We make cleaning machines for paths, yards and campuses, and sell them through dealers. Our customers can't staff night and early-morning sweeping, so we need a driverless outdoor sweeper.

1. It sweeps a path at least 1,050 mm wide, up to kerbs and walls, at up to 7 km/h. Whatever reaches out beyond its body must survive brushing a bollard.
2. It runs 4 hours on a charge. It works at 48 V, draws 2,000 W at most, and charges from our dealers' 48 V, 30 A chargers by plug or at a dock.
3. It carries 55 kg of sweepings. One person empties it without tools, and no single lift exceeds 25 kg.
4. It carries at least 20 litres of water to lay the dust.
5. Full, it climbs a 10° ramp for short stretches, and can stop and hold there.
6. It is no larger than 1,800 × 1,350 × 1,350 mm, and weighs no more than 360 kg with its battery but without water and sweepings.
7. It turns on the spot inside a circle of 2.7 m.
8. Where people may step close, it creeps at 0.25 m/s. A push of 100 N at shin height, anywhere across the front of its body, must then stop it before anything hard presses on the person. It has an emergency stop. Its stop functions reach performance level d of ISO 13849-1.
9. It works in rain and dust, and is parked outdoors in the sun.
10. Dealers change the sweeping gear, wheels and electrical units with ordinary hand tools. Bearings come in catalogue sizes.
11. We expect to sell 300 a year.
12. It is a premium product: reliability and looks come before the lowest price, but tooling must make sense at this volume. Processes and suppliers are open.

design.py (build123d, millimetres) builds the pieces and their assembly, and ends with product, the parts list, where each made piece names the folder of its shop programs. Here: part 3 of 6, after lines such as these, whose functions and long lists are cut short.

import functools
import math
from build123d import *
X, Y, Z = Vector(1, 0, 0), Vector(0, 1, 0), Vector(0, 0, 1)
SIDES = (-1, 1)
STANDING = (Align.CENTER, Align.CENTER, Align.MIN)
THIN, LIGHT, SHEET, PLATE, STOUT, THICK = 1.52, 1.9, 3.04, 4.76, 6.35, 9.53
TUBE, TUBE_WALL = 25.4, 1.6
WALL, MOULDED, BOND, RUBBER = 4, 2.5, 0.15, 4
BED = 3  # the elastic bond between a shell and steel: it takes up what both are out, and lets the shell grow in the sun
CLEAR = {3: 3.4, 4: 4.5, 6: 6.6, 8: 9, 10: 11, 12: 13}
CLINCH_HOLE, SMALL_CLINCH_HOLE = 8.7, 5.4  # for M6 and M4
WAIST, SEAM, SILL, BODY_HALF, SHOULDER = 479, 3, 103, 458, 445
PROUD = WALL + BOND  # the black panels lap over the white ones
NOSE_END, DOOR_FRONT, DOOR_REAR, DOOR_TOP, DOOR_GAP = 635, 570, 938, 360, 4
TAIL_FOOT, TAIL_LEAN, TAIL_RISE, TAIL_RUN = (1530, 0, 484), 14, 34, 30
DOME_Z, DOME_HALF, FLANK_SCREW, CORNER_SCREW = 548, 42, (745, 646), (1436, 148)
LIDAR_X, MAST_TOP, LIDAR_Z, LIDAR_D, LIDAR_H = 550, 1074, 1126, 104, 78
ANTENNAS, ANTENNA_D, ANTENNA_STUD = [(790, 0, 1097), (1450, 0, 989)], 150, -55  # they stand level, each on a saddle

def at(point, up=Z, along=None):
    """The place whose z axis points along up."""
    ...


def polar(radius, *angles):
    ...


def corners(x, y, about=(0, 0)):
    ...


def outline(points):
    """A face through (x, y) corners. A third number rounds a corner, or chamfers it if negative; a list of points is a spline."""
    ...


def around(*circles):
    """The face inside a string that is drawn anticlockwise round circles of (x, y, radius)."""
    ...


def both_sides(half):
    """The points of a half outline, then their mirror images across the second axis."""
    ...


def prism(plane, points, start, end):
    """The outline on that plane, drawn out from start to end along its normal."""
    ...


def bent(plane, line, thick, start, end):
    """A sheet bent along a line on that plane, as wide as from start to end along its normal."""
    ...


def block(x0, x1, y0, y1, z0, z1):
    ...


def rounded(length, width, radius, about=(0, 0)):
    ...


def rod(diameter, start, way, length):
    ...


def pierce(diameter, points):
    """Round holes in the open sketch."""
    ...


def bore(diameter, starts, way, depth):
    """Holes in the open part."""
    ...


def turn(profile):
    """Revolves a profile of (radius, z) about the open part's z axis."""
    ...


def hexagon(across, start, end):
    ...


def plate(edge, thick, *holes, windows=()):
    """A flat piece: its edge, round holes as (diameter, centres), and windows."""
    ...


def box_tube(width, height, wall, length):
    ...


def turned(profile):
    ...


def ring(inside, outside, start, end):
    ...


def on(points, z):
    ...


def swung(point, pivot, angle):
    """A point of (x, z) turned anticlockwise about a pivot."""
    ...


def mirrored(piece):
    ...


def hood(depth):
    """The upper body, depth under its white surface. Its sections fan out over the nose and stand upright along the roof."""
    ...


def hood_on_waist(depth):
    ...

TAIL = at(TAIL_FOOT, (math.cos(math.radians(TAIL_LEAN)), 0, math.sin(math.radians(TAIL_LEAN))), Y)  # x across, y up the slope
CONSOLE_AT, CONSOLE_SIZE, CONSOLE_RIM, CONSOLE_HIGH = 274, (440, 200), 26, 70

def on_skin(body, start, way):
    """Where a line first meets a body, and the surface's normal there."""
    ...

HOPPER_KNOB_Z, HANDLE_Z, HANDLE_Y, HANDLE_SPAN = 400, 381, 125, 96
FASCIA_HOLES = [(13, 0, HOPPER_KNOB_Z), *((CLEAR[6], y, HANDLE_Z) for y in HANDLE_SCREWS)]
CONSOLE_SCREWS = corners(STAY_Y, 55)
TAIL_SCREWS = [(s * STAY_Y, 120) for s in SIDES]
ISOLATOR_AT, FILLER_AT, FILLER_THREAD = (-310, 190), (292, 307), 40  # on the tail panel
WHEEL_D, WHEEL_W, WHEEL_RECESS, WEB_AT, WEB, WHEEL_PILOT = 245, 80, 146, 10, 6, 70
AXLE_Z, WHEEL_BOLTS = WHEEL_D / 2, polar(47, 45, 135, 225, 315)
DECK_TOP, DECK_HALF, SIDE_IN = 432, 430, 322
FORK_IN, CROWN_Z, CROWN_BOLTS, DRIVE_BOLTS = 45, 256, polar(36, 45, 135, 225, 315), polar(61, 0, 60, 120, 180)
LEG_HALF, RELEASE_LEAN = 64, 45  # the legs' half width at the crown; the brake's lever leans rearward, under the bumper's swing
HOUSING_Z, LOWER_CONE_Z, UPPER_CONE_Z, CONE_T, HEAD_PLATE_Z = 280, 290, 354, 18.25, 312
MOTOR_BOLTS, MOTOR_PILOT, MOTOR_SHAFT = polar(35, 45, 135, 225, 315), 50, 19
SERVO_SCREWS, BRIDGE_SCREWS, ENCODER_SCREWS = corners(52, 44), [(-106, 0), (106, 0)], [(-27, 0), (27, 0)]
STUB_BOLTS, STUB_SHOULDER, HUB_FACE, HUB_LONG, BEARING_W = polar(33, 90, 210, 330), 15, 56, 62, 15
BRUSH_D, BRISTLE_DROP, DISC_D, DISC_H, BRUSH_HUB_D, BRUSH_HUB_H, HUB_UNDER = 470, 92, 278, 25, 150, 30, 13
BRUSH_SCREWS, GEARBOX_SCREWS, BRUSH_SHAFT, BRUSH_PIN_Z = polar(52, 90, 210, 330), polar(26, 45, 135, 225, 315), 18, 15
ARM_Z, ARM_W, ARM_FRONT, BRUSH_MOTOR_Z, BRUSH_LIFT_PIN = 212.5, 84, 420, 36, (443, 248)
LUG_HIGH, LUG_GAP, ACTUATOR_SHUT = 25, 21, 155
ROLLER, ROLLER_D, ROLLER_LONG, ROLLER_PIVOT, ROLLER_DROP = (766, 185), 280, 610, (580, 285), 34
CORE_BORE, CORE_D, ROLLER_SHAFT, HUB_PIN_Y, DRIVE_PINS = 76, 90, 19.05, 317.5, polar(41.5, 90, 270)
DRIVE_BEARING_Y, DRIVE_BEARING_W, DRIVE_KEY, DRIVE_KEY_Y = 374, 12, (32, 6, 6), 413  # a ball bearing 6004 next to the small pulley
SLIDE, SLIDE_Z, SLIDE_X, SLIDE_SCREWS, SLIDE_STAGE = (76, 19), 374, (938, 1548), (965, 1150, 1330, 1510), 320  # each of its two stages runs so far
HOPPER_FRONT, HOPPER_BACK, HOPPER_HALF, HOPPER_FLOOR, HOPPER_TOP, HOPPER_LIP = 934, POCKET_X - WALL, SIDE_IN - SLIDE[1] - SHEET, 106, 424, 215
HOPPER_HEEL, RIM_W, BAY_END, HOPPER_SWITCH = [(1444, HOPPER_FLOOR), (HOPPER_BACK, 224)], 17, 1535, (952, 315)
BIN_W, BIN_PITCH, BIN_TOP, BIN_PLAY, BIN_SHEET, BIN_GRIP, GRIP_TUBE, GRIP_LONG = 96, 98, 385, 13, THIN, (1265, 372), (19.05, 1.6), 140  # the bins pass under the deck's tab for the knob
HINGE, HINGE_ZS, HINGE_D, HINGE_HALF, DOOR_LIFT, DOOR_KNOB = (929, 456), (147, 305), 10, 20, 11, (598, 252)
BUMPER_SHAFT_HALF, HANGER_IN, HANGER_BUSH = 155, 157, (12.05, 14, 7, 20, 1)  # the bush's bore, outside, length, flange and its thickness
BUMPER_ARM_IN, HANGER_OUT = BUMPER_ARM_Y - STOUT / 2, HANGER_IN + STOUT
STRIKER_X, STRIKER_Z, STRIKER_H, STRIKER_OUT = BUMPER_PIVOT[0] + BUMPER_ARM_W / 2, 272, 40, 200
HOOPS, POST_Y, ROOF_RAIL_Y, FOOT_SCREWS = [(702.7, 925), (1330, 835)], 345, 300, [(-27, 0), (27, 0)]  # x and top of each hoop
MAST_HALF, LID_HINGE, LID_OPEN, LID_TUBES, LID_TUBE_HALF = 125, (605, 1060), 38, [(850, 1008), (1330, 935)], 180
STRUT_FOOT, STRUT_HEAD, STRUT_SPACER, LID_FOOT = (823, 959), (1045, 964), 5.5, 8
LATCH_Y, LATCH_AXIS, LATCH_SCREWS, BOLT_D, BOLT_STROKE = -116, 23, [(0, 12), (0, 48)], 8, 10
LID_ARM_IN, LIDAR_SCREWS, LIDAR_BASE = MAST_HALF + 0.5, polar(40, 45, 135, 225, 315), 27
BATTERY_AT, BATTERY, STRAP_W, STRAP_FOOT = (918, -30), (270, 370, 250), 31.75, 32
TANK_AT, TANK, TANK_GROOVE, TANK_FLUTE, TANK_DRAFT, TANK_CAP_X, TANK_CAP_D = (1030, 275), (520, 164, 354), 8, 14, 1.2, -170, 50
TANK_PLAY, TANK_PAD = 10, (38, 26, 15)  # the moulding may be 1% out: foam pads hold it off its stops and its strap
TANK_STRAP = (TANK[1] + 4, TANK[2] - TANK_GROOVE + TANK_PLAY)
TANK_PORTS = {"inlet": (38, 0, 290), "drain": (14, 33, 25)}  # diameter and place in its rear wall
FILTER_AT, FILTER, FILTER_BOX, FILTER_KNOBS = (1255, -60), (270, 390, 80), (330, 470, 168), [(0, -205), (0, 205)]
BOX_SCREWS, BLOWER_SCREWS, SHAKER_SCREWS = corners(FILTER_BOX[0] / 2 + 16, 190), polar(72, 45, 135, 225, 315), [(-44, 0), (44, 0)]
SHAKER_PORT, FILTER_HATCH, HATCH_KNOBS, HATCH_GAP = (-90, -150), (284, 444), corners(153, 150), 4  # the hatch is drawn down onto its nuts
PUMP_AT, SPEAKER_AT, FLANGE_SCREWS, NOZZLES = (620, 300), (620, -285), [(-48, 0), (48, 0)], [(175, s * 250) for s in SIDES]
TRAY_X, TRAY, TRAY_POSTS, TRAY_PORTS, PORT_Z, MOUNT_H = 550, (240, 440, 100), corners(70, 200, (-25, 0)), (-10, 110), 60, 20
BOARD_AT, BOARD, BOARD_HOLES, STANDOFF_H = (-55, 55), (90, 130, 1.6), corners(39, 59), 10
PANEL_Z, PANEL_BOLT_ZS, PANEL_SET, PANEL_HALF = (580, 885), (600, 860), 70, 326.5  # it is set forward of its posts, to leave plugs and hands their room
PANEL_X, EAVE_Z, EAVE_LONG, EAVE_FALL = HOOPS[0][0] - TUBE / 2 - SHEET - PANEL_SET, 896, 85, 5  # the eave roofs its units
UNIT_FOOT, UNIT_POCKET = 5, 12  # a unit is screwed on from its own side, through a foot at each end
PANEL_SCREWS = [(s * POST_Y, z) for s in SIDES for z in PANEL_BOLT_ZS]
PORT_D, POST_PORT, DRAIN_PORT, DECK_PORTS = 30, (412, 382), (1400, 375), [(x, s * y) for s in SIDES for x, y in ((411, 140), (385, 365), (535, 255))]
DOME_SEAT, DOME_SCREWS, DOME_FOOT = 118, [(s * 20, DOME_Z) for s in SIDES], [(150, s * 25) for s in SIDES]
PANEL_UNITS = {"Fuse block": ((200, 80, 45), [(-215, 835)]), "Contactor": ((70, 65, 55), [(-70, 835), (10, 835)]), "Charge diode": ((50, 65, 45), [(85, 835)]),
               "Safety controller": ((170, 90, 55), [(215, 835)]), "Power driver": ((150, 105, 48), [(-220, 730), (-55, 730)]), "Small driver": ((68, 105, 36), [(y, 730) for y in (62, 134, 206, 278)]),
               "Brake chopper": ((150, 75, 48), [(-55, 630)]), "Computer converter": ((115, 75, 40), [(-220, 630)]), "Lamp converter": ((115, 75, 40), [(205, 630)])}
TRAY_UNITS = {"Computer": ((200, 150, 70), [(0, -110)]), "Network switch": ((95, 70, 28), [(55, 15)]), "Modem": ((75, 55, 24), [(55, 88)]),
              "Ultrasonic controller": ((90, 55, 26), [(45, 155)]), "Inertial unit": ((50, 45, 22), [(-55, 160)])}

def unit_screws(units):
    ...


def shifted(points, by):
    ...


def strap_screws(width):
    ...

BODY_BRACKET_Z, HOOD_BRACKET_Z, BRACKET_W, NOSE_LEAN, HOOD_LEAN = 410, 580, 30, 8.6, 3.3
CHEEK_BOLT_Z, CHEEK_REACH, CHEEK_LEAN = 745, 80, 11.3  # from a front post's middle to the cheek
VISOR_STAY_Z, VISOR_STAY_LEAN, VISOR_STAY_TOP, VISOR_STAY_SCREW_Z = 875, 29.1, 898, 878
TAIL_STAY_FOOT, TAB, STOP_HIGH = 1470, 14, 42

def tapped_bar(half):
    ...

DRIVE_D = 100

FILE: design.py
def make_bumper_shaft():  # it makes both arms swing as one
    return tapped_bar(BUMPER_SHAFT_HALF)


def make_striker():  # the stop of the bumper's swing, and the target of its switch
    return plate(rounded(STRIKER_OUT - BUMPER_ARM_IN, STRIKER_H, 3), STOUT)


def make_door():
    front, rear, top, barrel = DOOR_FRONT + DOOR_GAP, HINGE[0] + 4, DOOR_TOP - DOOR_GAP, HINGE[0] - HINGE_D / 2
    notches = [p for z in HINGE_ZS for p in ((rear, z - HINGE_HALF - DOOR_LIFT), (barrel - 2, z - HINGE_HALF - DOOR_LIFT), (barrel - 2, z + 1), (barrel - 0.1, z + 1), (barrel - 0.1, z + HINGE_HALF + 1), (rear, z + HINGE_HALF + 1))]
    return plate([(front, top, 20), (front, 142, 10), (636, SILL, 30), (rear, SILL), *notches, (rear, top, 20)], THIN, (CLEAR[8], [DOOR_KNOB]))


def tub_line(front, heel, top, thick=LIGHT):
    """The middle of a tub's sheet, from its low lip over floor and heel to the top of its back."""
    t, ((x0, z0), (x1, z1)) = thick / 2, heel
    return [(front + t, HOPPER_LIP), (front + t, z0 + t), (x0 - t / 2, z0 + t), (x1 - t, z1 + t / 2), (x1 - t, top)]


def tub_side(front, heel, top, thick=LIGHT):
    return [(front, top), (front, heel[0][1], 2 * thick), *((x, z, 2 * thick) for x, z in heel), (heel[1][0], top)]


def make_hopper_tub():
    with BuildPart() as tub:
        add(bent(Plane.XZ, tub_line(HOPPER_FRONT, HOPPER_HEEL, HOPPER_TOP), LIGHT, LIGHT - HOPPER_HALF, HOPPER_HALF - LIGHT))
        bore(CLEAR[6], [(HOPPER_BACK, y, z) for _, y, z in FASCIA_HOLES], -X, LIGHT)
    return tub.part


RAMP_X, RAMP_LONG, RAMP_SLOPE = HOPPER_FRONT + 14, 12, 25


def make_left_hopper_side():  # its rim runs on the seal under the deck, and lifts it by a ramp
    wall, rim = LIGHT / 2 - HOPPER_HALF, HOPPER_TOP - LIGHT / 2
    with BuildPart() as side:
        add(prism(Plane.XZ, tub_side(HOPPER_FRONT, HOPPER_HEEL, HOPPER_TOP - 3 * LIGHT), HOPPER_HALF - LIGHT, HOPPER_HALF))
        add(bent(Plane.YZ, [(wall, HOPPER_TOP - 10), (wall, rim), (-RIM_W - HOPPER_HALF, rim)], LIGHT, RAMP_X + 3, HOPPER_BACK - 4))
        add(bent(Plane.XZ, [*shifted(polar(RAMP_LONG, 180 + RAMP_SLOPE), (RAMP_X, rim)), (RAMP_X, rim), (RAMP_X + 6, rim)], LIGHT, HOPPER_HALF + 3.5, HOPPER_HALF + RIM_W))
        bore(CLEAR[6], [(x, -HOPPER_HALF, SLIDE_Z) for x in SLIDE_SCREWS], Y, LIGHT)
    return side.part


def make_right_hopper_side():
    return mirrored(make_left_hopper_side())


def make_slide_shim():  # a thinner or a second one takes up what the two weldments are out in width
    return plate(rounded(SLIDE_SCREWS[-1] - SLIDE_SCREWS[0] + 40, 40, 4, ((SLIDE_SCREWS[0] + SLIDE_SCREWS[-1]) / 2, SLIDE_Z)), SHEET, (CLEAR[6], [(x, SLIDE_Z) for x in SLIDE_SCREWS]))


BIN_FRONT, BIN_HEEL = HOPPER_FRONT + LIGHT + 2, shifted(HOPPER_HEEL, (-LIGHT - BIN_PLAY, LIGHT))


def make_bin_tub():  # six bins stand in the hopper, so that even wet sand is lifted out in small loads
    with BuildPart() as tub:
        add(bent(Plane.XZ, tub_line(BIN_FRONT, BIN_HEEL, BIN_TOP, BIN_SHEET), BIN_SHEET, BIN_SHEET - BIN_W / 2, BIN_W / 2 - BIN_SHEET))
    return tub.part


def make_bin_side():
    (x0, z0), *bottom, (x1, z1) = tub_side(BIN_FRONT, BIN_HEEL, BIN_TOP, BIN_SHEET)
    return plate([(x0, z0, 15), *bottom, (x1, z1, 3)], BIN_SHEET)


def make_bin_bridge():  # two of them carry a bin's grip between its sides
    return plate(rounded(BIN_W - 2 * BIN_SHEET, 24, 2, (0, BIN_GRIP[1])), SHEET)


def make_bin_grip():  # it runs lengthwise, over the middle of a full bin's weight
    diameter, wall = GRIP_TUBE
    return ring(diameter - 2 * wall, diameter, -GRIP_LONG / 2, GRIP_LONG / 2)


SEAL_FOAM, SEAL_LONG = 9, 595


def make_mouth_seal():
    return plate(both_sides([(HOPPER_HALF + 9, HOPPER_LIP - 25), (HOPPER_HALF + 9, HOPPER_TOP - 4), (HOPPER_HALF - 15, HOPPER_TOP - 4), (HOPPER_HALF - 15, HOPPER_LIP - 3, 10)]), SEAL_FOAM)


def make_rim_seal():  # pile, fin and backing are one solid
    return plate(rounded(SEAL_LONG, 10, 0.5), SEAL_FOAM - 2)


# ---------------------------------------------------------------- upper frame and lid
def post_long(hoop):
    return HOOPS[hoop][1] - TUBE - DECK_TOP - PLATE


HEAD_HOLE, POST_HOLES = 12, [z - DECK_TOP - PLATE - post_long(0) / 2 for z in (*PANEL_BOLT_ZS, CHEEK_BOLT_Z)]


def make_front_post():
    with BuildPart() as post:
        add(box_tube(TUBE, TUBE, TUBE_WALL, post_long(0)))
        bore(CLEAR[6], [(0, 0, z) for z in POST_HOLES], -X, TUBE)
        bore(HEAD_HOLE, [(0, 0, z) for z in POST_HOLES], X, TUBE)
    return post.part


def make_rear_post():
    return box_tube(TUBE, TUBE, TUBE_WALL, post_long(1))


def make_crossbar():
    return box_tube(TUBE, TUBE, TUBE_WALL, 2 * POST_Y + TUBE)


LATCH_HOLES = [LATCH_Y + y for _, y in LATCH_SCREWS]


def make_latch_crossbar():
    with BuildPart() as bar:
        add(make_crossbar())
        bore(CLEAR[4], [(0, 0, z) for z in LATCH_HOLES], -Y, TUBE)
        bore(HEAD_HOLE, [(0, 0, z) for z in LATCH_HOLES], Y, TUBE)
    return bar.part


RAIL_RUN, RAIL_FALL = HOOPS[1][0] - HOOPS[0][0] - TUBE, HOOPS[0][1] - HOOPS[1][1]
RAIL_SLOPE, ROOF_RAIL_LONG = math.degrees(math.atan2(RAIL_FALL, RAIL_RUN)), math.hypot(RAIL_RUN, RAIL_FALL)


def make_roof_rail():
    with BuildPart() as rail:
        add(box_tube(TUBE, TUBE, TUBE_WALL, ROOF_RAIL_LONG + TUBE))
        for s, keep in ((1, Keep.BOTTOM), (-1, Keep.TOP)):
            split(bisect_by=Plane(Pos(0, 0, s * ROOF_RAIL_LONG / 2) * Rot(0, RAIL_SLOPE, 0)), keep=keep)
    return rail.part


def make_frame_foot():
    return plate(rounded(76, 38, 5), PLATE, (CLEAR[6], FOOT_SCREWS), (8, [(0, 0)]))


def make_mast():
    wall, top, (x, z) = MAST_HALF - SHEET / 2, MAST_TOP - SHEET / 2, HOOPS[0]
    front, rear = LIDAR_X - 65, LIDAR_X + 75
    side = [(front, MAST_TOP + 1), (front, MAST_TOP - 34, 20), (x - 45, z - TUBE, 20), (x - TUBE / 2, z - TUBE), (x - TUBE / 2, z), (x + TUBE / 2, z), (x + TUBE / 2, z + 35, 20),
            (rear, MAST_TOP - 28, 10), (rear, MAST_TOP + 1)]
    with BuildPart() as mast:
        add(bent(Plane.YZ, [(-wall, z - 30), (-wall, top), (wall, top), (wall, z - 30)], SHEET, front - 5, x + TUBE) & prism(Plane.XZ, side, -200, 200))
        bore(CLEAR[6], on(shifted(LIDAR_SCREWS, (LIDAR_X, 0)), MAST_TOP), -Z, SHEET)
        bore(30, [(LIDAR_X, 0, MAST_TOP)], -Z, SHEET)
        bore(6.2, [(LID_HINGE[0], -200, LID_HINGE[1])], Y, 400)
    return mast.part


def make_strut_lug():
    (x, z), (u, v) = HOOPS[0], STRUT_FOOT
    edge = [(x - TUBE / 2, z), (x + TUBE / 2, z), (x + TUBE / 2, z - TUBE), (x + 40, z - TUBE, 20), (u + 12, v - 7, 9), (u + 10, v + 11, 9), (x - TUBE / 2, z + 25, 8)]
    return plate(edge, PLATE, (5, [STRUT_FOOT]))


STAY_NUTS = sorted({TAIL_SCREWS[0][1], *(y + CONSOLE_AT for _, y in CONSOLE_SCREWS)})


def make_tail_stay():
    behind = lambda up: tuple((TAIL * Pos(0, up, TAIL_RISE - WALL - SHEET / 2)).position)[::2]
    foot, (x, z) = DECK_TOP + SHEET / 2, HOOPS[1]
    rise = (z + SHEET / 2 - behind(0)[1]) / math.cos(math.radians(TAIL_LEAN))
    line = [(TAIL_STAY_FOOT - 14, foot), (TAIL_STAY_FOOT + 20, foot), (TAIL_STAY_FOOT + 20, 535), behind(92), behind(rise), (x - 10, z + SHEET / 2)]
    with BuildPart() as stay:
        add(bent(Plane.XZ, line, SHEET, -BRACKET_W / 2, BRACKET_W / 2))
        bore(CLEAR[6], [(TAIL_STAY_FOOT, 0, DECK_TOP)], Z, SHEET)
        add([TAIL * rod(CLINCH_HOLE, (0, up, TAIL_RISE), -Z, 10) for up in STAY_NUTS], mode=Mode.SUBTRACT)
    return stay.part


def make_lid_arm():
    (x, z), ((x0, z0), (x1, z1)), rest = LID_HINGE, LID_TUBES, HOOPS[1][1] + LID_FOOT
    edge = [(x - 10, z + 10, 9), (x + 8, z + 10, 9), (x + 45, z - 20, 40), (x0 - 22, z0, 10), (x0 + 22, z0, 10), (x1 - 22, z1, 10), (x1 + 18, z1, 4), (x1 + 14, rest, 3), (x1 - 14, rest, 3),
            (x1 - 25, z1 - 35, 15), (STRUT_HEAD[0], STRUT_HEAD[1] - 16, 100), (x0 - 20, z0 - 33, 100), (x + 38, z - 50, 40), (x - 10, z - 8, 9)]
    return plate(edge, PLATE, (8.2, [LID_HINGE]), (5, [STRUT_HEAD]), (BOLT_D + 4, [(x1, HOOPS[1][1] + LATCH_AXIS)]))


def make_lid_tube():
    return box_tube(TUBE, TUBE, TUBE_WALL, 2 * LID_TUBE_HALF)


ROOF_BRACKET_Y, ROOF_FALL, ROOF_BED_X = 155, 8.35, 6


def make_roof_bracket():
    """Its leg is welded to a cross tube of the lid; its pad is bonded under the roof."""
    leg = -(TUBE + SHEET) / 2
    under = lambda x: (x, -x * math.tan(math.radians(ROOF_FALL)) - (BED + SHEET / 2) / math.cos(math.radians(ROOF_FALL)))
    with BuildPart() as piece:
        add(bent(Plane.XZ, [(leg, -44), under(leg), under(ROOF_BED_X + 16)], SHEET, -BRACKET_W / 2, BRACKET_W / 2))
    return piece.part


def roof_brackets():
    seats = [on_skin(hood(-BOND), (x, s * ROOF_BRACKET_Y, 1300), -Z) for x, _ in LID_TUBES for s in SIDES]
    return [at(point, (0, normal.Y, normal.Z), X) for point, normal in seats]


# ---------------------------------------------------------------- sensor mounts
PEDESTAL = [(20, 0), (69.5, 0, -0.5), (69.5, 15, 4), (56, 24, 4), (56, LIDAR_Z - MAST_TOP, -1), (20, LIDAR_Z - MAST_TOP)]


def make_pedestal():
    with BuildPart() as pedestal:
        turn(PEDESTAL)
        bore(CLEAR[6], on(LIDAR_SCREWS, 0), Z, LIDAR_Z - MAST_TOP)
    return pedestal.part


COLLAR_AT, COLLAR_LIP, COLLAR_WALL = (LIDAR_X, 0, 1114), 111, 3  # its lip is stretched over the pedestal


def collar(depth):
    """The flashing round the pedestal, depth under its surface. Its top is z = 0; it runs on through the crest."""
    return turned([(0, -depth), (68 - 0.45 * depth, -depth, 6 - depth), (74 - 0.75 * depth, -7 - depth / 2, 8 + depth), (118 - 1.5 * depth, -45), (0, -45)])


def saddle(depth):
    """An antenna's saddle, depth under its surface. Its top is z = 0; it runs on through the roof."""
    r = ANTENNA_D / 2 + 2
    return turned([(0, -depth), (r - 0.64 * depth, -depth, 4 - depth), (r + 18 - 1.1 * depth, -40), (0, -40)])


def roof_under(top):
    """What lies under the foot of a collar or saddle whose top stands there."""
    return Pos(-Vector(top)) * hood(-PROUD - BOND) & block(-150, 150, -150, 150, -60, 0)


def make_lidar_collar():
    with BuildPart() as piece:
        add(collar(0) - collar(COLLAR_WALL) - roof_under(COLLAR_AT))
        bore(COLLAR_LIP, [(0, 0, 0)], -Z, COLLAR_WALL)
    return piece.part


def antenna_saddle(top):
    with BuildPart() as piece:
        add(saddle(0) - saddle(MOULDED) - roof_under(top))
        bore(14, [(ANTENNA_STUD, 0, 0)], -Z, MOULDED)
    return piece.part


def make_front_saddle():
    return antenna_saddle(ANTENNAS[0])


def make_rear_saddle():
    return antenna_saddle(ANTENNAS[1])


CAP_TOP, CAP_SEAT, CAP_RIM = 18, 10, 11
LIDAR_CAP = [(CLEAR[6] / 2, 1), (12, 1), (12, 0), (50.2, 0), (50.2, -6), (84, -6, 2), (84, -CAP_RIM), (88.5, -CAP_RIM, -0.6), (88.5, CAP_TOP, 20), (6, CAP_TOP), (6, CAP_SEAT), (CLEAR[6] / 2, CAP_SEAT)]


def make_lidar_cap():
    return turned(LIDAR_CAP)


SHROUD_WALL, SHROUD_FLOOR = 3, WAIST + 10
SHROUD_R = SHROUD_WALL / 2  # in the corners between its walls; their outsides are one wall rounder
DOME_HOLES = [(14, 0), *((CLEAR[4], y) for y, _ in DOME_SCREWS)]


def niche(depth):
    """The room of the blind-spot sensor, grown by depth. It widens toward the front."""
    arch_at = lambda x, grow: (Plane.YZ.offset(x) * outline(both_sides([(DOME_HALF + grow, SHROUD_FLOOR - grow, 6 + grow), (DOME_HALF + grow, DOME_Z + 6 + DOME_HALF + grow, DOME_HALF + grow)]))).outer_wire()
    room = Solid.make_loft([arch_at(DOME_SEAT + depth - 60, depth + 0.5), arch_at(DOME_SEAT + depth, depth - 1)], ruled=True)
    return room.fillet(SHROUD_R + depth, room.faces().sort_by(Axis.X)[-1].edges())

def shroud_trim():
    rims = [Plane.YZ.offset(x) * outline(both_sides([(62 + grow, SHROUD_FLOOR - 6 - grow, 4), (62 + grow, DOME_Z + 66 + grow, 40)])) for x, grow in ((60, 1), (130, 0))]
    return Solid.make_loft([rim.outer_wire() for rim in rims], ruled=True)


@functools.cache
def shroud_face(depth):
    """The hood round the niche, depth under the shroud's front, with the niche's mouth rounded."""
    patch, room = (hood_on_waist(depth) & block(50, 150, -90, 90, WAIST - 10, DOME_Z + 90)).solid(), niche(depth)
    body = (patch - room).solid()
    mouth = [edge for edge in body.edges() if all(shape.shell().distance_to(edge @ 0.5) < 0.01 for shape in (patch, room))]
    return body.fillet(SHROUD_R + SHROUD_WALL - depth, mouth)


def make_dome_shroud():
    """Closes the arch in the visor behind the blind-spot sensor."""
    with BuildPart() as shroud:
        add((shroud_face(0) & shroud_trim()) - shroud_face(SHROUD_WALL))
        for diameter, y in DOME_HOLES:
            bore(diameter, [(DOME_SEAT, y, DOME_Z)], X, SHROUD_WALL)
    return shroud.part


def make_dome_bracket():
    upright, foot = DOME_SEAT + SHROUD_WALL + SHEET / 2, DECK_TOP + SHEET / 2
    with BuildPart() as piece:
        add(bent(Plane.XZ, [(upright, DOME_Z + 20), (upright, foot), (DOME_FOOT[0][0] + 12, foot)], SHEET, -37, 37))
        bore(CLEAR[6], on(DOME_FOOT, DECK_TOP), Z, SHEET)
        for diameter, y in DOME_HOLES:
            bore(diameter, [(DOME_SEAT, y, DOME_Z)], X, 10)
    return piece.part


# ---------------------------------------------------------------- filter, tank, battery and electrics
def hat(width, height, thick, foot):
    """The middle line of a sheet that is bent over something of that width and height."""
    half = (width + thick) / 2
    right = [(half, height + thick / 2), (half, thick / 2), (width / 2 + foot, thick / 2)]
    return both_sides(right)[3:] + right


def strap(width, height):
    with BuildPart() as piece:
        add(bent(Plane.YZ, hat(width + 1, height, SHEET, STRAP_FOOT), SHEET, -STRAP_W / 2, STRAP_W / 2))
        bore(CLEAR[6], on(strap_screws(width), 0), Z, SHEET)
    return piece.part


def make_battery_strap():
    return strap(BATTERY[1], BATTERY[2] + SHEET + 0.8 * RUBBER)


def make_strap_pad():
    return plate(rounded(BATTERY[1] - 40, STRAP_W - 2, 3), RUBBER)


def make_tank_strap():
    return strap(*TANK_STRAP)


def make_tank_pad():
    return plate(rounded(*TANK_PAD[:2], 3), TANK_PAD[2])


def tank_body(depth):
    long, wide, high = TANK
    groove = both_sides([(STRAP_W / 2 + 1 + depth / 2, high - TANK_GROOVE - depth), (STRAP_W / 2 + 15 + depth / 2, high + 6 - depth)])
    side = [(60, wide / 2, 30), (90, wide / 2 - TANK_FLUTE, 20), (120, wide / 2, 30), (long / 2, wide / 2, 35)]  # the flute stiffens it
    plan = outline(both_sides(side + [(x, -y, r) for x, y, r in side[::-1]])).outer_wire()
    with BuildPart() as body:
        with BuildSketch(Plane.XY.offset(depth)):
            add(Face(plan.offset_2d(-depth) if depth else plan))
        extrude(amount=high - 2 * depth, taper=TANK_DRAFT)
        fillet([*body.faces().sort_by(Axis.Z)[0].edges(), *body.faces().sort_by(Axis.Z)[-1].edges()], 14 - depth)
        add(prism(Plane.XZ, groove, -wide, wide), mode=Mode.SUBTRACT)
    return body.part


def tank_port(name):
    _, y, z = TANK_PORTS[name]
    return Pos(TANK[0] / 2, y, 0) * Rot(0, -TANK_DRAFT, 0) * at((0, 0, z), X)


def make_tank():
    with BuildPart() as tank:
        add(tank_body(0) - tank_body(WALL))
        bore(TANK_CAP_D, [(TANK_CAP_X, 0, TANK[2])], -Z, 10)
        add([tank_port(name) * rod(diameter, (0, 0, 1), -Z, 10) for name, (diameter, _, _) in TANK_PORTS.items()], mode=Mode.SUBTRACT)
    return tank.part


def make_filter_hood():
    long, wide, high = FILTER_BOX
    with BuildPart() as cowl:
        add(bent(Plane.XZ, hat(long - 2 * LIGHT, high - LIGHT, LIGHT, 29), LIGHT, -wide / 2, wide / 2))
        bore(CLEAR[6], on(BOX_SCREWS, 0), Z, LIGHT)
        bore(CLINCH_HOLE, on(HATCH_KNOBS, high), -Z, LIGHT)
        add(prism(Plane.XY, rounded(*FILTER_HATCH, 8), high - LIGHT, high), mode=Mode.SUBTRACT)
    return cowl.part


def make_filter_hatch():
    """It carries the blower, and lifts off by hand for a change of the filter."""
    return plate(rounded(*FILTER_BOX[:2], 10), SHEET, (CLEAR[6], BLOWER_SCREWS + HATCH_KNOBS), (104, [(0, 0)]), (PORT_D, [SHAKER_PORT]))


def make_hatch_seal():
    long, wide, _ = FILTER_BOX
    return plate(rounded(long - 2, wide, 10), 1.5 * HATCH_GAP, (12, HATCH_KNOBS), windows=[rounded(*FILTER_HATCH, 8)])


def make_filter_end():
    long, _, high = FILTER_BOX
    return plate(both_sides([(long / 2, 0), (long / 2, high, 2 * LIGHT)]), LIGHT)


def make_shaker_frame():
    (long, wide, _), ear = FILTER, FILTER_KNOBS[1][1] + 14
    edge = both_sides([(16, -ear, 10), (40, -wide / 2, 10), (long / 2, -wide / 2, 8), (long / 2, wide / 2, 8), (40, wide / 2, 10), (16, ear, 10)])
    return plate(edge, SHEET, (CLEAR[6], FILTER_KNOBS), (CLINCH_HOLE, SHAKER_SCREWS), windows=[rounded(108, 150, 10, p) for p in corners(63, 102)])


def make_drive_panel():
    """A hat with an eave, whose brims lie on the front posts."""
    (low, high), t = PANEL_Z, SHEET / 2
    half = [(PANEL_HALF, t), (PANEL_HALF, PANEL_SET + t), (POST_Y + TUBE / 2, PANEL_SET + t)]
    with BuildPart() as panel:
        add(bent(Plane.XZ, both_sides(half)[3:] + half, SHEET, -high, -low))
        add(bent(Plane.YZ, [(high - 10, t), (EAVE_Z, t), *shifted(polar(EAVE_LONG, 90 + EAVE_FALL), (EAVE_Z, t))], SHEET, 7 - PANEL_HALF, PANEL_HALF - 7))
        bore(CLEAR[6], [(0, VISOR_STAY_SCREW_Z, 0)], Z, SHEET)
        bore(CLINCH_HOLE, on(PANEL_SCREWS, PANEL_SET), Z, SHEET)
        bore(CLEAR[6], [(s * POST_Y, CHEEK_BOLT_Z, PANEL_SET) for s in SIDES], Z, SHEET)
        bore(SMALL_CLINCH_HOLE, on(unit_screws(PANEL_UNITS), 0), Z, SHEET)
    return panel.part


def make_electronics_tray():
    long, wide, high = TRAY
    wall = (long - SHEET) / 2
    with BuildPart() as tray:
        add(bent(Plane.XZ, [(-wall, high + SHEET - 0.5), (-wall, SHEET / 2), (wall, SHEET / 2), (wall, high + SHEET - 0.5)], SHEET, -wide / 2, wide / 2))
        bore(CLEAR[6], on(TRAY_POSTS, 0), Z, SHEET)
        bore(SMALL_CLINCH_HOLE, on(unit_screws(TRAY_UNITS), 0), Z, SHEET)
        bore(4.2, on(shifted(BOARD_HOLES, BOARD_AT), 0), Z, SHEET)
        bore(PORT_D, [(-long, y, PORT_Z) for y in TRAY_PORTS], X, 2 * long)
    return tray.part


def make_electronics_cover():
    long, wide, high = TRAY
    wall, top, lip = wide / 2 + 2 * LIGHT, high + SHEET + LIGHT / 2, long / 2 + 2 * LIGHT
    with BuildPart() as cover:
        add(bent(Plane.YZ, [(-wall, 2), (-wall, top), (wall, top), (wall, 2)], LIGHT, -long / 2, long / 2))
        add(bent(Plane.XZ, [(-lip, top - 16), (-lip, top), (lip, top), (lip, top - 16)], LIGHT, -wide / 2, wide / 2))  # these lips shed drips clear of the tray's walls
        bore(CLEAR[6], on(TRAY_POSTS, high), Z, 10)
        add([prism(Plane.XZ, rounded(5, 44, 2.5, (x, 52)), -wide, wide) for x in range(-84, 85, 14)], mode=Mode.SUBTRACT)  # vents
    return cover.part


def make_vehicle_board():
    return plate(rounded(*BOARD[:2], 3), BOARD[2], (3.2, BOARD_HOLES))


# ---------------------------------------------------------------- bought: fasteners
def shank(d, length):
    return [(0, -length), (d / 2, -length, -0.1 * d), (d / 2, 0)]


@functools.cache
def make_cap_screw(d, length):
    head, key = {4: (7, 3), 6: (10, 5), 8: (13, 6), 10: (16, 8)}[d]
    with BuildPart() as screw:
        turn([*shank(d, length), (head / 2, 0), (head / 2, d, -0.5), (0, d)])
        add(hexagon(key, 0.45 * d, d), mode=Mode.SUBTRACT)
    return screw.part


@functools.cache
def make_button_screw(d, length):
    head, key = {3: (5.7, 2), 4: (7.6, 2.5), 6: (10.5, 4)}[d]
    with BuildPart() as screw:
        turn([*shank(d, length), (head / 2, 0), (head / 2, 0.2 * d), (0.36 * d + 0.5, 0.55 * d), (0, 0.55 * d)])
        add(hexagon(key, 0.2 * d, d), mode=Mode.SUBTRACT)
    return screw.part


ACROSS_FLATS = {6: 10, 8: 13, 10: 16, 12: 18, 16: 24}


@functools.cache
def make_hex_bolt(d, length):
    with BuildPart() as bolt:
        turn([*shank(d, length), (0, 0)])
        add(hexagon(ACROSS_FLATS[d], 0, {6: 4, 8: 5.3, 10: 6.4, 12: 7.5}[d]))
    return bolt.part


@functools.cache
def make_set_screw(d, length):
    with BuildPart() as screw:
        turn([*shank(d, length), (0, 0)])
        add(hexagon(d / 2, -0.38 * length, 0), mode=Mode.SUBTRACT)
    return screw.part


@functools.cache
def make_lock_nut(d):
    thread, high = {6: (5.2, 7), 8: (6.8, 9.2), 10: (8.4, 11.4), 12: (10.8, 14.4), 16: (14.8, 19.6)}[d]
    with BuildPart() as nut:
        add(hexagon(ACROSS_FLATS[d], 0, thread))
        Cylinder(0.47 * ACROSS_FLATS[d], high, align=STANDING)
        bore(d, [(0, 0, 0)], Z, high)
    return nut.part


@functools.cache
def make_shoulder_screw(d, length, thread, thread_long):
    head = 1.5 * d + 1
    with BuildPart() as screw:
        turn([*shank(thread, thread_long), (d / 2 - 0.02, 0), (d / 2 - 0.02, length), (head / 2, length), (head / 2, length + 0.7 * d, -0.5), (0, length + 0.7 * d)])
        add(hexagon(d / 2, length + 0.3 * d, length + d), mode=Mode.SUBTRACT)
    return screw.part


@functools.cache
def make_spring_pin(d, length):
    return turned([(0.3 * d, -length), (d / 2, -length, -0.5), (d / 2, 0, -0.5), (0.3 * d, 0)])


LIFT_PIN_GRIP, CLIP_GROOVE = 31.5, (5, 0.74)  # the groove for DIN 6799


@functools.cache
def make_grooved_pin(d, length):
    groove, wide = CLIP_GROOVE
    r, end = d / 2 - 0.02, -LIFT_PIN_GRIP - wide
    return turned([(0, -length), (r, -length, -0.8), (r, end), (groove / 2, end), (groove / 2, -LIFT_PIN_GRIP), (r, -LIFT_PIN_GRIP), (r, 0), (5, 0), (5, 2, -0.5), (0, 2)])


def make_e_clip():
    with BuildPart() as clip:
        add(ring(CLIP_GROOVE[0], 11, 0, 0.7))
        add(block(-6, 0, -2.05, 2.05, 0, 1), mode=Mode.SUBTRACT)
    return clip.part


def make_spring_post():
    with BuildPart() as post:
        turn([*shank(6, 7), (3, 16), (2, 17), (2, 20), (3, 21), (3, 32, -0.5), (0, 32)])
        add(hexagon(10, 0, 4))
    return post.part


@functools.cache
def make_clinch_nut(d=6):
    neck, body, high = {4: (2.71, 3.95, 2), 6: (4.37, 5.5, 4)}[d]
    return turned([(d / 2, -0.9), (neck, -0.9), (neck, 0), (body, 0), (body, high), (d / 2, high)])


def make_washer(inside, outside, thick):
    return ring(inside, outside, 0, thick)


def make_standoff(length):
    with BuildPart() as post:
        add(hexagon(10, 0, length))
        turn([*shank(6, 8), (0, 0)])
        bore(6, [(0, 0, length)], -Z, 14)
    return post.part


def make_key(long, wide, high):
    with BuildPart() as key:
        with BuildSketch():
            SlotOverall(long, wide)
        extrude(amount=high)
    return key.part


SHIELD_THICK = 0.3


def make_bearing_nut():
    with BuildPart() as nut:
        turn([(17.5, 0), (22, 0), (26.5, 2), (26.5, 8, -0.5), (24, 8), (24, 11.2, 1), (17.5, 11.2)])
        with PolarLocations(26.5, 4):
            Box(4, 5, 20, mode=Mode.SUBTRACT)
    return nut.part


def make_bearing_shield():
    return turned([(17.55, 0), (33.2, 0), (33.2, -3.2), (33.5, -3.2), (33.5, SHIELD_THICK), (17.55, SHIELD_THICK)])


def make_panel_nut(d, across, high):
    with BuildPart() as nut:
        add(hexagon(across, 0, high))
        bore(d, [(0, 0, 0)], Z, high)
    return nut.part


@functools.cache
def make_star_knob(stud):
    with BuildPart() as knob:
        with BuildSketch(Plane.XY.offset(10)):
            Circle(16)
            pierce(11, polar(17.5, *range(0, 360, 60)))
        extrude(amount=11)
        turn([*shank(6, stud), (6, 0), (6, 10), (0, 10)])
    return knob.part


def make_rubber_mount():  # rubber and plates are one solid
    return turned([*shank(6, 18), (12.5, 0), (12.5, MOUNT_H), (3, MOUNT_H), (3, MOUNT_H - 6), (0, MOUNT_H - 6)])


def make_grommet():
    r = PORT_D / 2
    return turned([(r - 3, -2.2), (r + 3.5, -2.2, 1), (r + 3.5, 0), (r, 0), (r, SHEET), (r + 3.5, SHEET), (r + 3.5, SHEET + 2.2, 1), (r - 3, SHEET + 2.2)])


def make_lid_bumper():
    return turned([(0, -LID_FOOT), (8.4, -LID_FOOT), (10, 0), (0, 0)])


def make_hinge_pin():
    return turned([(0, -HINGE_HALF), (HINGE_D / 2, -HINGE_HALF, 3), (HINGE_D / 2, 0), (2.75, 0), (2.75, DOOR_LIFT - 1, -0.5), (0, DOOR_LIFT - 1)])


def make_hinge_socket():
    return turned([(2.8, 0), (HINGE_D / 2, 0), (HINGE_D / 2, HINGE_HALF, 3), (0, HINGE_HALF), (0, 14), (2.8, 14)])


def make_handle():
    with BuildPart() as handle:
        add(bent(Plane.XZ, [(-HANDLE_SPAN / 2, 0), (-HANDLE_SPAN / 2, 32), (HANDLE_SPAN / 2, 32), (HANDLE_SPAN / 2, 0)], 11, -7, 7))
        bore(6, [(s * HANDLE_SPAN / 2, 0, 0) for s in SIDES], Z, 12)
    return handle.part


def tee(wide, neck, foot, step, top):
    return both_sides([(wide / 2, foot), (wide / 2, step), (neck / 2, step), (neck / 2, top)])


def slide_rail(section, *hollows, tapped=None):
    """One of the three rails of a telescopic slide. y points away from the side plate; tapped: from and to."""
    with BuildPart() as rail:  # the balls and the stops between the rails aren't drawn
        with BuildSketch():
            add(outline(section))
            for hollow in hollows:
                add(outline(hollow), mode=Mode.SUBTRACT)
        extrude(amount=SLIDE_X[1] - SLIDE_X[0])
        if tapped:
            bore(6, [(0, tapped[0], x - SLIDE_X[0]) for x in SLIDE_SCREWS], Y, tapped[1] - tapped[0])
    return rail.part


OUTER_WEB, INNER_WEB = (0, 4.5), (8.1, SLIDE[1])


def make_outer_rail():
    return slide_rail(both_sides([(SLIDE[0] / 2, 0), (SLIDE[0] / 2, 15)]), tee(68, 58, OUTER_WEB[1], 12, 15), tapped=OUTER_WEB)


def make_middle_rail():
    return slide_rail(tee(67.8, 56, OUTER_WEB[1] + 0.1, 11.9, 17.5), tee(44, 36, INNER_WEB[0] - 0.1, 14, 17.5), both_sides([(6, 0), (6, 6.5)]))


def make_inner_rail():
    return slide_rail(tee(43.8, 35, INNER_WEB[0], 13.9, SLIDE[1]), tapped=INNER_WEB)


# ---------------------------------------------------------------- bought: bearings, belts, wheels and brushes
def make_cup():
    return turned([(28.6, 0), (36, 0, -1), (36, 15), (32.3, 15)])


def make_cone():  # with its rollers as one solid
    return turned([(17.5, 1.25), (28.85, 1.25), (32.25, 15), (25, 15), (25, CONE_T), (17.5, CONE_T, -1)])


def race(play):
    """Where the rings of a ball bearing 6205 meet, with the track of its balls."""
    return [(16.8 + play, 0), (16.8 + play, 4 - play), (21.5 + play, 4 - play, 3), (21.5 + play, BEARING_W - 4 + play, 3), (16.8 + play, BEARING_W - 4 + play), (16.8 + play, BEARING_W)]


@functools.cache
def make_inner_ring():
    return turned([*race(0), (12.5, BEARING_W, -0.6), (12.5, 0, -0.6)])


@functools.cache
def make_outer_ring():
    return turned([*race(0.05), (26, BEARING_W, -0.6), (26, 0, -0.6)])


def make_drive_inner_ring():
    return ring(20, 27, 0, DRIVE_BEARING_W)


def make_drive_outer_ring():  # with its balls as one solid
    return turned([(13.55, 0.3), (17.5, 0.3), (17.5, 0), (21, 0, -0.6), (21, DRIVE_BEARING_W, -0.6), (17.5, DRIVE_BEARING_W), (17.5, DRIVE_BEARING_W - 0.3), (13.55, DRIVE_BEARING_W - 0.3)])


def make_shaft_seal():
    return turned([(25, 3), (28, 0), (36, 0), (36, 8, -0.6), (34, 8), (34, 2), (29, 2), (27, 6), (25, 6)])


def make_bush(inside, outside, long, flange, thick):
    return turned([(inside / 2, thick - long), (outside / 2, thick - long, -0.4), (outside / 2, 0), (flange / 2, 0), (flange / 2, thick), (inside / 2, thick)])


def make_flange_bearing():
    with BuildPart() as housing:
        with BuildSketch():
            add(around((45, 0, 11.5), (0, 0, 30), (-45, 0, 11.5), (0, 0, 30)))
            pierce(12, [(s * 45, 0) for s in SIDES])
        extrude(amount=12)
        Cylinder(29, 25.5, align=STANDING)
        bore(28.3, [(0, 0, 0)], Z, 26)
    return housing.part


GRUB_Z = 29.3


def make_flange_bearing_ring():
    with BuildPart() as insert:
        add(ring(ROLLER_SHAFT, 28.2, 2.3, 33.3))
        bore(6, [(0, 0, GRUB_Z)], X, 20)
    return insert.part


def pitch_radius(teeth, pitch):
    return teeth * pitch / math.tau


def make_pulley(teeth, pitch, belt, shaft, hub, key=None, screw=False):
    """A toothed pulley, hub first. key: the keyway's width and reach. Without one it is drilled for a pin, and has no flanges."""
    tip, groove = pitch_radius(teeth, pitch) - 0.1 * pitch, 0.32 * pitch
    with BuildPart() as pulley:
        with BuildSketch(Plane.XY.offset(hub + 1.5)):
            Circle(tip)
            pierce(2 * groove, polar(tip - 0.35 * groove, *(360 * k / teeth for k in range(teeth))))
        extrude(amount=belt + 2)
        add([rod(2 * tip + (5 if key else -4 * groove), (0, 0, z), Z, 1.5) for z in (hub, hub + belt + 3.5)] + [rod(shaft + 21, (0, 0, 0), Z, hub)])
        bore(shaft, [(0, 0, 0)], Z, 100)
        if key:
            add(block(0, key[1], -key[0] / 2, key[0] / 2, 0, 100), mode=Mode.SUBTRACT)
        if screw:
            bore(6, [(0, 0, hub / 2)], X, 40)
        if not key:
            bore(5, [(-40, 0, hub / 2)], X, 80)
    return pulley.part


def make_belt(teeth, pitch, width, centres):
    """A toothed belt in place round two pulleys, with the teeth of its free runs."""
    (r0, r1), land = (pitch_radius(n, pitch) for n in teeth), 0.1 * pitch
    loop = lambda by: around((0, 0, r0 + by), (centres, 0, r1 + by))
    slope = math.asin((r0 - r1) / centres)
    runs = [((r0 - land) * math.sin(slope) + u * math.cos(slope), s * ((r0 - land) * math.cos(slope) - u * math.sin(slope))) for s in SIDES for u in range(5 * pitch, int(centres) - 5 * pitch, pitch)]
    with BuildPart() as belt:
        with BuildSketch():
            add(loop(2 * land))
            add(loop(-land), mode=Mode.SUBTRACT)
            with Locations(*runs):
                Circle(0.28 * pitch)
        extrude(amount=width / 2, both=True)
    return belt.part


@functools.cache
def make_wheel():
    r, half, recess = WHEEL_D / 2, WHEEL_W / 2, WHEEL_RECESS / 2
    with BuildPart() as wheel:
        turn([(WHEEL_PILOT / 2, WEB_AT), (recess, WEB_AT), (recess, -half, -1.5), (r, -half, 4), (r, half, 4), (recess, half, -1.5), (recess, WEB_AT + WEB, 4), (WHEEL_PILOT / 2, WEB_AT + WEB)])
        bore(CLEAR[10], on(WHEEL_BOLTS, WEB_AT), Z, WEB)
    return wheel.part


@functools.cache
def make_side_brush():  # each tuft is one straight rod
    """Two rows of tufts splay out from a disc whose underside is z = 0."""
    drop, tufts = BRISTLE_DROP, 72
    with BuildPart() as brush:
        turn([(30.1, 0), (DISC_D / 2, 0, -1), (DISC_D / 2, DISC_H, -1), (30.1, DISC_H)])
        bore(CLEAR[8], on(BRUSH_SCREWS, 0), Z, DISC_H)
        rows = [(Vector(root, 0, 0), Vector(tip - root, 0, -drop), phase) for root, tip, phase in ((126, BRUSH_D / 2 - 1, 0), (108, BRUSH_D / 2 - 26, 0.5))]
        add([Rot(0, 0, 360 * (k + phase) / tufts) * rod(3, root - way.normalized() * 4, way, way.length + 4) for root, way, phase in rows for k in range(tufts)])
    return brush.part


def make_roller_brush():  # each row is one stiff blade
    """Ten rows of bristles in a chevron on a plastic core, whose notches take the hubs' pins."""
    r, half = CORE_D / 2, ROLLER_LONG / 2
    star = outline([p for a in range(18, 360, 36) for p in (*polar(r, a - 5), *polar(ROLLER_D / 2, a - 3, a + 3), *polar(r, a + 5))])
    with BuildPart() as roller:
        rows = Solid.extrude_linear_with_rotation(star, (0, 0, 0), (0, 0, half), 36)
        add([rows, rows.mirror(Plane.XY)])
        bore(CORE_BORE, [(0, 0, -half)], Z, ROLLER_LONG)
        add([block(-2.7, 2.7, -r - 1, r + 1, z, z + 14) for z in (-half, half - 14)], mode=Mode.SUBTRACT)
    return roller.part


# ---------------------------------------------------------------- bought: drives
def make_traction_motor():
    """Axle, mounting flange, motor and brake, with the lever that frees the brake by hand; z points at the axle's end."""
    r = DRIVE_D / 2
    with BuildPart() as motor:
        turn([(0, -130), (42, -130, 3), (42, -110), (r, -110, 2), (r, -FORK_IN), (69, -FORK_IN, -1), (69, -33), (45, -33), (45, -7), (15, -7), (15, FORK_IN, -1), (0, FORK_IN)])
        add([Rot(0, 0, -RELEASE_LEAN) * rod(d, (0, start, -118), Y, long) for d, start, long in ((8, 40, 30), (14, 68, 20))])
        bore(8, on(DRIVE_BOLTS, -FORK_IN), Z, 12)
        bore(12, [(0, 0, FORK_IN)], -Z, 22)
    return motor.part


def make_traction_hub():
    with BuildPart() as hub:
        turn([(45.1, -32.9), (69, -32.9, -1), (69, WEB_AT, -1), (WHEEL_PILOT / 2 - 0.05, WEB_AT), (WHEEL_PILOT / 2 - 0.05, WEB_AT + WEB, -1), (15.05, WEB_AT + WEB), (15.05, -6.9), (45.1, -6.9)])
        bore(10, on(WHEEL_BOLTS, WEB_AT), -Z, 14)
    return hub.part


SHAFT_SUNK, MOTOR_KEY, MOTOR_KEYWAY = 40, (6, MOTOR_SHAFT / 2 + 2.5), (6, MOTOR_SHAFT / 2 + 2.8)


def make_gearmotor(gear_long, motor_d, long):
    """A motor behind its planetary gear, whose face is z = 0."""
    bore_r, r = MOTOR_SHAFT / 2 + 0.03, motor_d / 2
    with BuildPart() as motor:
        turn([(0, -long), (r - 6, -long, 2), (r - 6, 25 - long), (r, 25 - long, -1), (r, -gear_long), (44, -gear_long, -2), (44, 0, -1), (MOTOR_PILOT / 2, 0), (MOTOR_PILOT / 2, 2, -0.4),
              (bore_r, 2), (bore_r, -SHAFT_SUNK - 0.1), (0, -SHAFT_SUNK - 0.1)])
        bore(6, on(MOTOR_BOLTS, 0), -Z, 14)
    return motor.part


def make_motor_shaft(long, keyed):
    width, reach = MOTOR_KEY
    with BuildPart() as shaft:
        turn([(0, -SHAFT_SUNK), (MOTOR_SHAFT / 2, -SHAFT_SUNK), (MOTOR_SHAFT / 2, long, -0.6), (0, long)])
        add(block(0, reach, -width / 2, width / 2, long - keyed, long - 2))
    return shaft.part


def make_brush_motor():
    with BuildPart() as motor:
        with BuildSketch():
            add(outline(both_sides([(30, -30, 27), (30, 30, 9)])))
        extrude(amount=62)
        fillet(motor.faces().sort_by(Axis.Z)[-1].edges(), 4)
        add([rod(44, (0, 22, BRUSH_MOTOR_Z), Y, 25), rod(56, (0, 44, BRUSH_MOTOR_Z), Y, 100)])
        bore(BRUSH_SHAFT + 0.06, [(0, 0, 0)], Z, 40.1)
        bore(6, on(GEARBOX_SCREWS, 0), Z, 10)
    return motor.part


def make_brush_shaft():
    down = HUB_UNDER + BRUSH_HUB_H
    with BuildPart() as shaft:
        turn([(0, -down), (BRUSH_SHAFT / 2 - 0.01, -down, -0.6), (BRUSH_SHAFT / 2 - 0.01, 40), (0, 40)])
        bore(6, [(-BRUSH_SHAFT, 0, BRUSH_PIN_Z - down)], X, 2 * BRUSH_SHAFT)
    return shaft.part


@functools.cache
def make_actuator():
    with BuildPart() as case:
        add(prism(Plane.XZ, both_sides([(10, -10, 10), (10, 15)]), -10, 10))
        add(prism(Plane.XY, rounded(82, 44, 22, (-19, 0)), 14, 44))
        add([rod(33, (0, 0, 44), Z, 94), rod(34, (-38, 0, 44), Z, 58)])
        bore(20.1, [(0, 0, 42)], Z, 100)
        bore(6.1, [(0, -10, 0)], Y, 20)
    return case.part


@functools.cache
def make_actuator_rod():
    with BuildPart() as ram:
        turn([(0, 44), (10, 44), (10, ACTUATOR_SHUT + 10, -2), (0, ACTUATOR_SHUT + 10)])
        bore(6.1, [(0, -10, ACTUATOR_SHUT)], Y, 20)
    return ram.part


def strut_eye(z, way):
    return prism(Plane.XZ, [(-6, z - way * 6, 5.9), (6, z - way * 6, 5.9), (6, z + way * 17), (-6, z + way * 17)], -3, 3) - rod(6.1, (0, -3, z), Y, 6)


STRUT_TUBE = 196
STRUT_SHUT = math.dist(STRUT_FOOT, STRUT_HEAD)
STRUT_TRAVEL = math.dist(STRUT_FOOT, swung(STRUT_HEAD, LID_HINGE, LID_OPEN)) - STRUT_SHUT


def make_strut_tube():
    with BuildPart() as tube:
        turn([(0, 16), (7.5, 16, 2), (7.5, STRUT_TUBE, 1), (3.05, STRUT_TUBE), (3.05, STRUT_TUBE - 20), (6.05, STRUT_TUBE - 20), (6.05, 20), (0, 20)])
        add(strut_eye(0, 1))
    return tube.part


def make_strut_rod():
    """With its piston, which ends the lid's travel."""
    piston = STRUT_TUBE - 20 - STRUT_TRAVEL
    with BuildPart() as ram:
        turn([(0, piston - 8), (6, piston - 8), (6, piston), (3, piston), (3, STRUT_SHUT - 16), (0, STRUT_SHUT - 16)])
        add(strut_eye(STRUT_SHUT, -1))
    return ram.part


def make_blower():
    with BuildPart() as blower:
        add([rod(200, (0, 0, 0), Z, 85), block(0, 135, -100, -20, 0, 85), rod(88, (0, 0, 85), Z, 70)])
        add([rod(194, (0, 0, 12), Z, 70), block(0, 135, -97, -23, 12, 82), rod(104, (0, 0, 0), Z, 12), rod(10.06, (0, 0, 80), Z, 50)], mode=Mode.SUBTRACT)
        add([block(132, 135, -98, -22, z, z + 2) for z in range(19, 80, 9)])  # the outlet's guard
        bore(6, on(BLOWER_SCREWS, 0), Z, 10)
    return blower.part


def make_blower_wheel():
    with BuildPart() as wheel:
        add([rod(160, (0, 0, 75), Z, 3), rod(10, (0, 0, 75), Z, 54.9)])
        add([place * Rot(0, 0, 25) * block(-14, 13, -1, 1, 16, 75) for place in PolarLocations(66, 12).locations])
    return wheel.part


def footed(body_d, body_long, screws, foot=5):
    """A round unit lying along y on a foot with two holes."""
    with BuildPart() as unit:
        add(plate(rounded(2 * screws[1][0] + 20, 44, 8), foot, (CLEAR[6], screws)))
        add([rod(body_d, (0, -body_long / 2, body_d / 2 + foot + 1), Y, body_long), block(-16, 16, -22, 22, foot, foot + 12)])
    return unit.part


def make_shaker_motor():
    return footed(62, 130, SHAKER_SCREWS)


def make_pump():
    return footed(62, 110, FLANGE_SCREWS)


def make_speaker():
    return footed(74, 60, FLANGE_SCREWS)


NOZZLE_LONG, NOZZLE_AIM = 179, 15  # its fan lies across the machine, and is thrown so far forward


def make_nozzle():
    with BuildPart() as nozzle:
        turn([(1.5, -30), (4, -30), (4, -17), (5, -17), (5, NOZZLE_LONG - 14), (7, NOZZLE_LONG - 14), (7, NOZZLE_LONG, -2), (0, NOZZLE_LONG), (0, NOZZLE_LONG - 2), (1.5, NOZZLE_LONG - 2)])
        add(hexagon(17, 0, 8) - rod(3, (0, 0, 0), Z, 8))
        add(Pos(0, 0, NOZZLE_LONG - 3) * Rot(0, -NOZZLE_AIM, 0) * block(-0.6, 0.6, -8, 8, 0, 6), mode=Mode.SUBTRACT)
    return nozzle.part


def make_tank_cap():
    r = TANK_CAP_D / 2
    return turned([(0, -14), (r, -14, -2), (r, 0), (r + 7, 0), (r + 7, 14, 4), (0, 14)])


FILLER_HOSE, SPIGOT_LONG = 32, 30


def make_tank_inlet():
    r, spigot = TANK_PORTS["inlet"][0] / 2, FILLER_HOSE / 2
    return turned([(spigot - 2, -8), (r, -8, -1), (r, 0), (r + 6, 0), (r + 6, 4, 1), (spigot, 4), (spigot, SPIGOT_LONG, -1), (spigot - 2, SPIGOT_LONG)])


def make_drain_tap():
    r = TANK_PORTS["drain"][0] / 2
    with BuildPart() as tap:
        turn([(4, -8), (r, -8, -1), (r, 0), (11, 0), (11, 22, 2), (5, 22), (5, SPIGOT_LONG + 8), (4, SPIGOT_LONG + 8)])
        add([rod(8, (0, 8, 13), Y, 12), block(-3, 3, 18, 26, 3, 30)])  # its lever
    return tap.part


def make_filler_neck():  # with its screw cap on
    r, spigot = FILLER_THREAD / 2, FILLER_HOSE / 2
    return turned([(0, 4), (spigot - 2, 4), (spigot - 2, -14 - SPIGOT_LONG), (spigot, -14 - SPIGOT_LONG, -1), (spigot, -14), (r, -14), (r, 0), (r + 7, 0), (r + 7, 3), (r + 4, 3), (r + 4, 20, 3), (0, 20)])


def make_filter():
    long, wide, high = FILTER
    pleats = [(-wide / 2 + 10 + (wide - 20) * k / 40, 6 + (high - 21) * (k % 2)) for k in range(41)]
    with BuildPart() as cartridge:
        add(plate(rounded(long, wide, 6), high, windows=[rounded(long - 24, wide - 24, 2)]))
        add(prism(Plane.YZ, pleats + [(y, z + 8) for y, z in pleats[::-1]], 10 - long / 2, long / 2 - 10))
    return cartridge.part


# ---------------------------------------------------------------- bought: electrics
def make_battery():
    long, wide, high = BATTERY
    with BuildPart() as battery:
        Box(long, wide, high, align=STANDING)
        fillet(battery.edges(), 6)
        add([rod(20, (-95, y, high), Z, 14) for y in (-140, -90)] + [rod(18, (-95, 90, high), Z, 10)])  # poles, and the data socket
    return battery.part


@functools.cache
def make_unit(wide, high, deep):
    """A closed electric unit with cooling ribs, a row of plugs along its -y side, and a foot with a hole at each end."""
    with BuildPart() as unit:
        add(prism(Plane.XY, rounded(wide, high, 3), 0, deep))
        add(block(-wide, wide, -high, 16 - high / 2, deep - 12, deep), mode=Mode.SUBTRACT)
        add([block(x - 2, x + 2, 22 - high / 2, high, deep - 6, deep) for x in range(10 - wide // 2, wide // 2 - 6, 10)], mode=Mode.SUBTRACT)
        add([block(x - 7, x + 7, 3 - high / 2, 13 - high / 2, deep - 12, deep - 2) for x in range(14 - wide // 2, wide // 2 - 9, 20)])
        feet, half = [s * (wide - UNIT_POCKET) / 2 for s in SIDES], UNIT_POCKET / 2
        add([block(x - half, x + half, -half, half, UNIT_FOOT, deep) for x in feet], mode=Mode.SUBTRACT)
        bore(CLEAR[4], [(x, 0, 0) for x in feet], Z, UNIT_FOOT)
    return unit.part


def make_encoder():
    with BuildPart() as encoder:
        add([rod(36, (0, 0, -11), Z, 38), prism(Plane.XY, rounded(68, 40, 19), 0, 3)])
        bore(CLEAR[4], on(ENCODER_SCREWS, 0), Z, 3)
    return encoder.part


SWITCH_THREAD, SWITCH_LONG, SWITCH_GAP = 36, 45, 1


def make_safety_switch():
    """It is closed only while steel lies before its face, which is z = 0."""
    return turned([(0, 0), (6, 0, -0.5), (6, SWITCH_THREAD), (5, SWITCH_THREAD), (5, SWITCH_LONG, -1), (0, SWITCH_LONG)])


def make_latch():
    """A slam latch on its base; the bolt stands out toward -y, and a Bowden cable draws it from +y."""
    with BuildPart() as case:
        add(block(-12.5, 12.5, 0, 60, 0, LATCH_AXIS + 13))
        bore(BOLT_D + 0.1, [(0, 0, LATCH_AXIS)], Y, 10)
        bore(12.1, [(0, 10, LATCH_AXIS)], Y, 20 + BOLT_STROKE)
        bore(4, on(LATCH_SCREWS, 0), Z, 8)
    return case.part
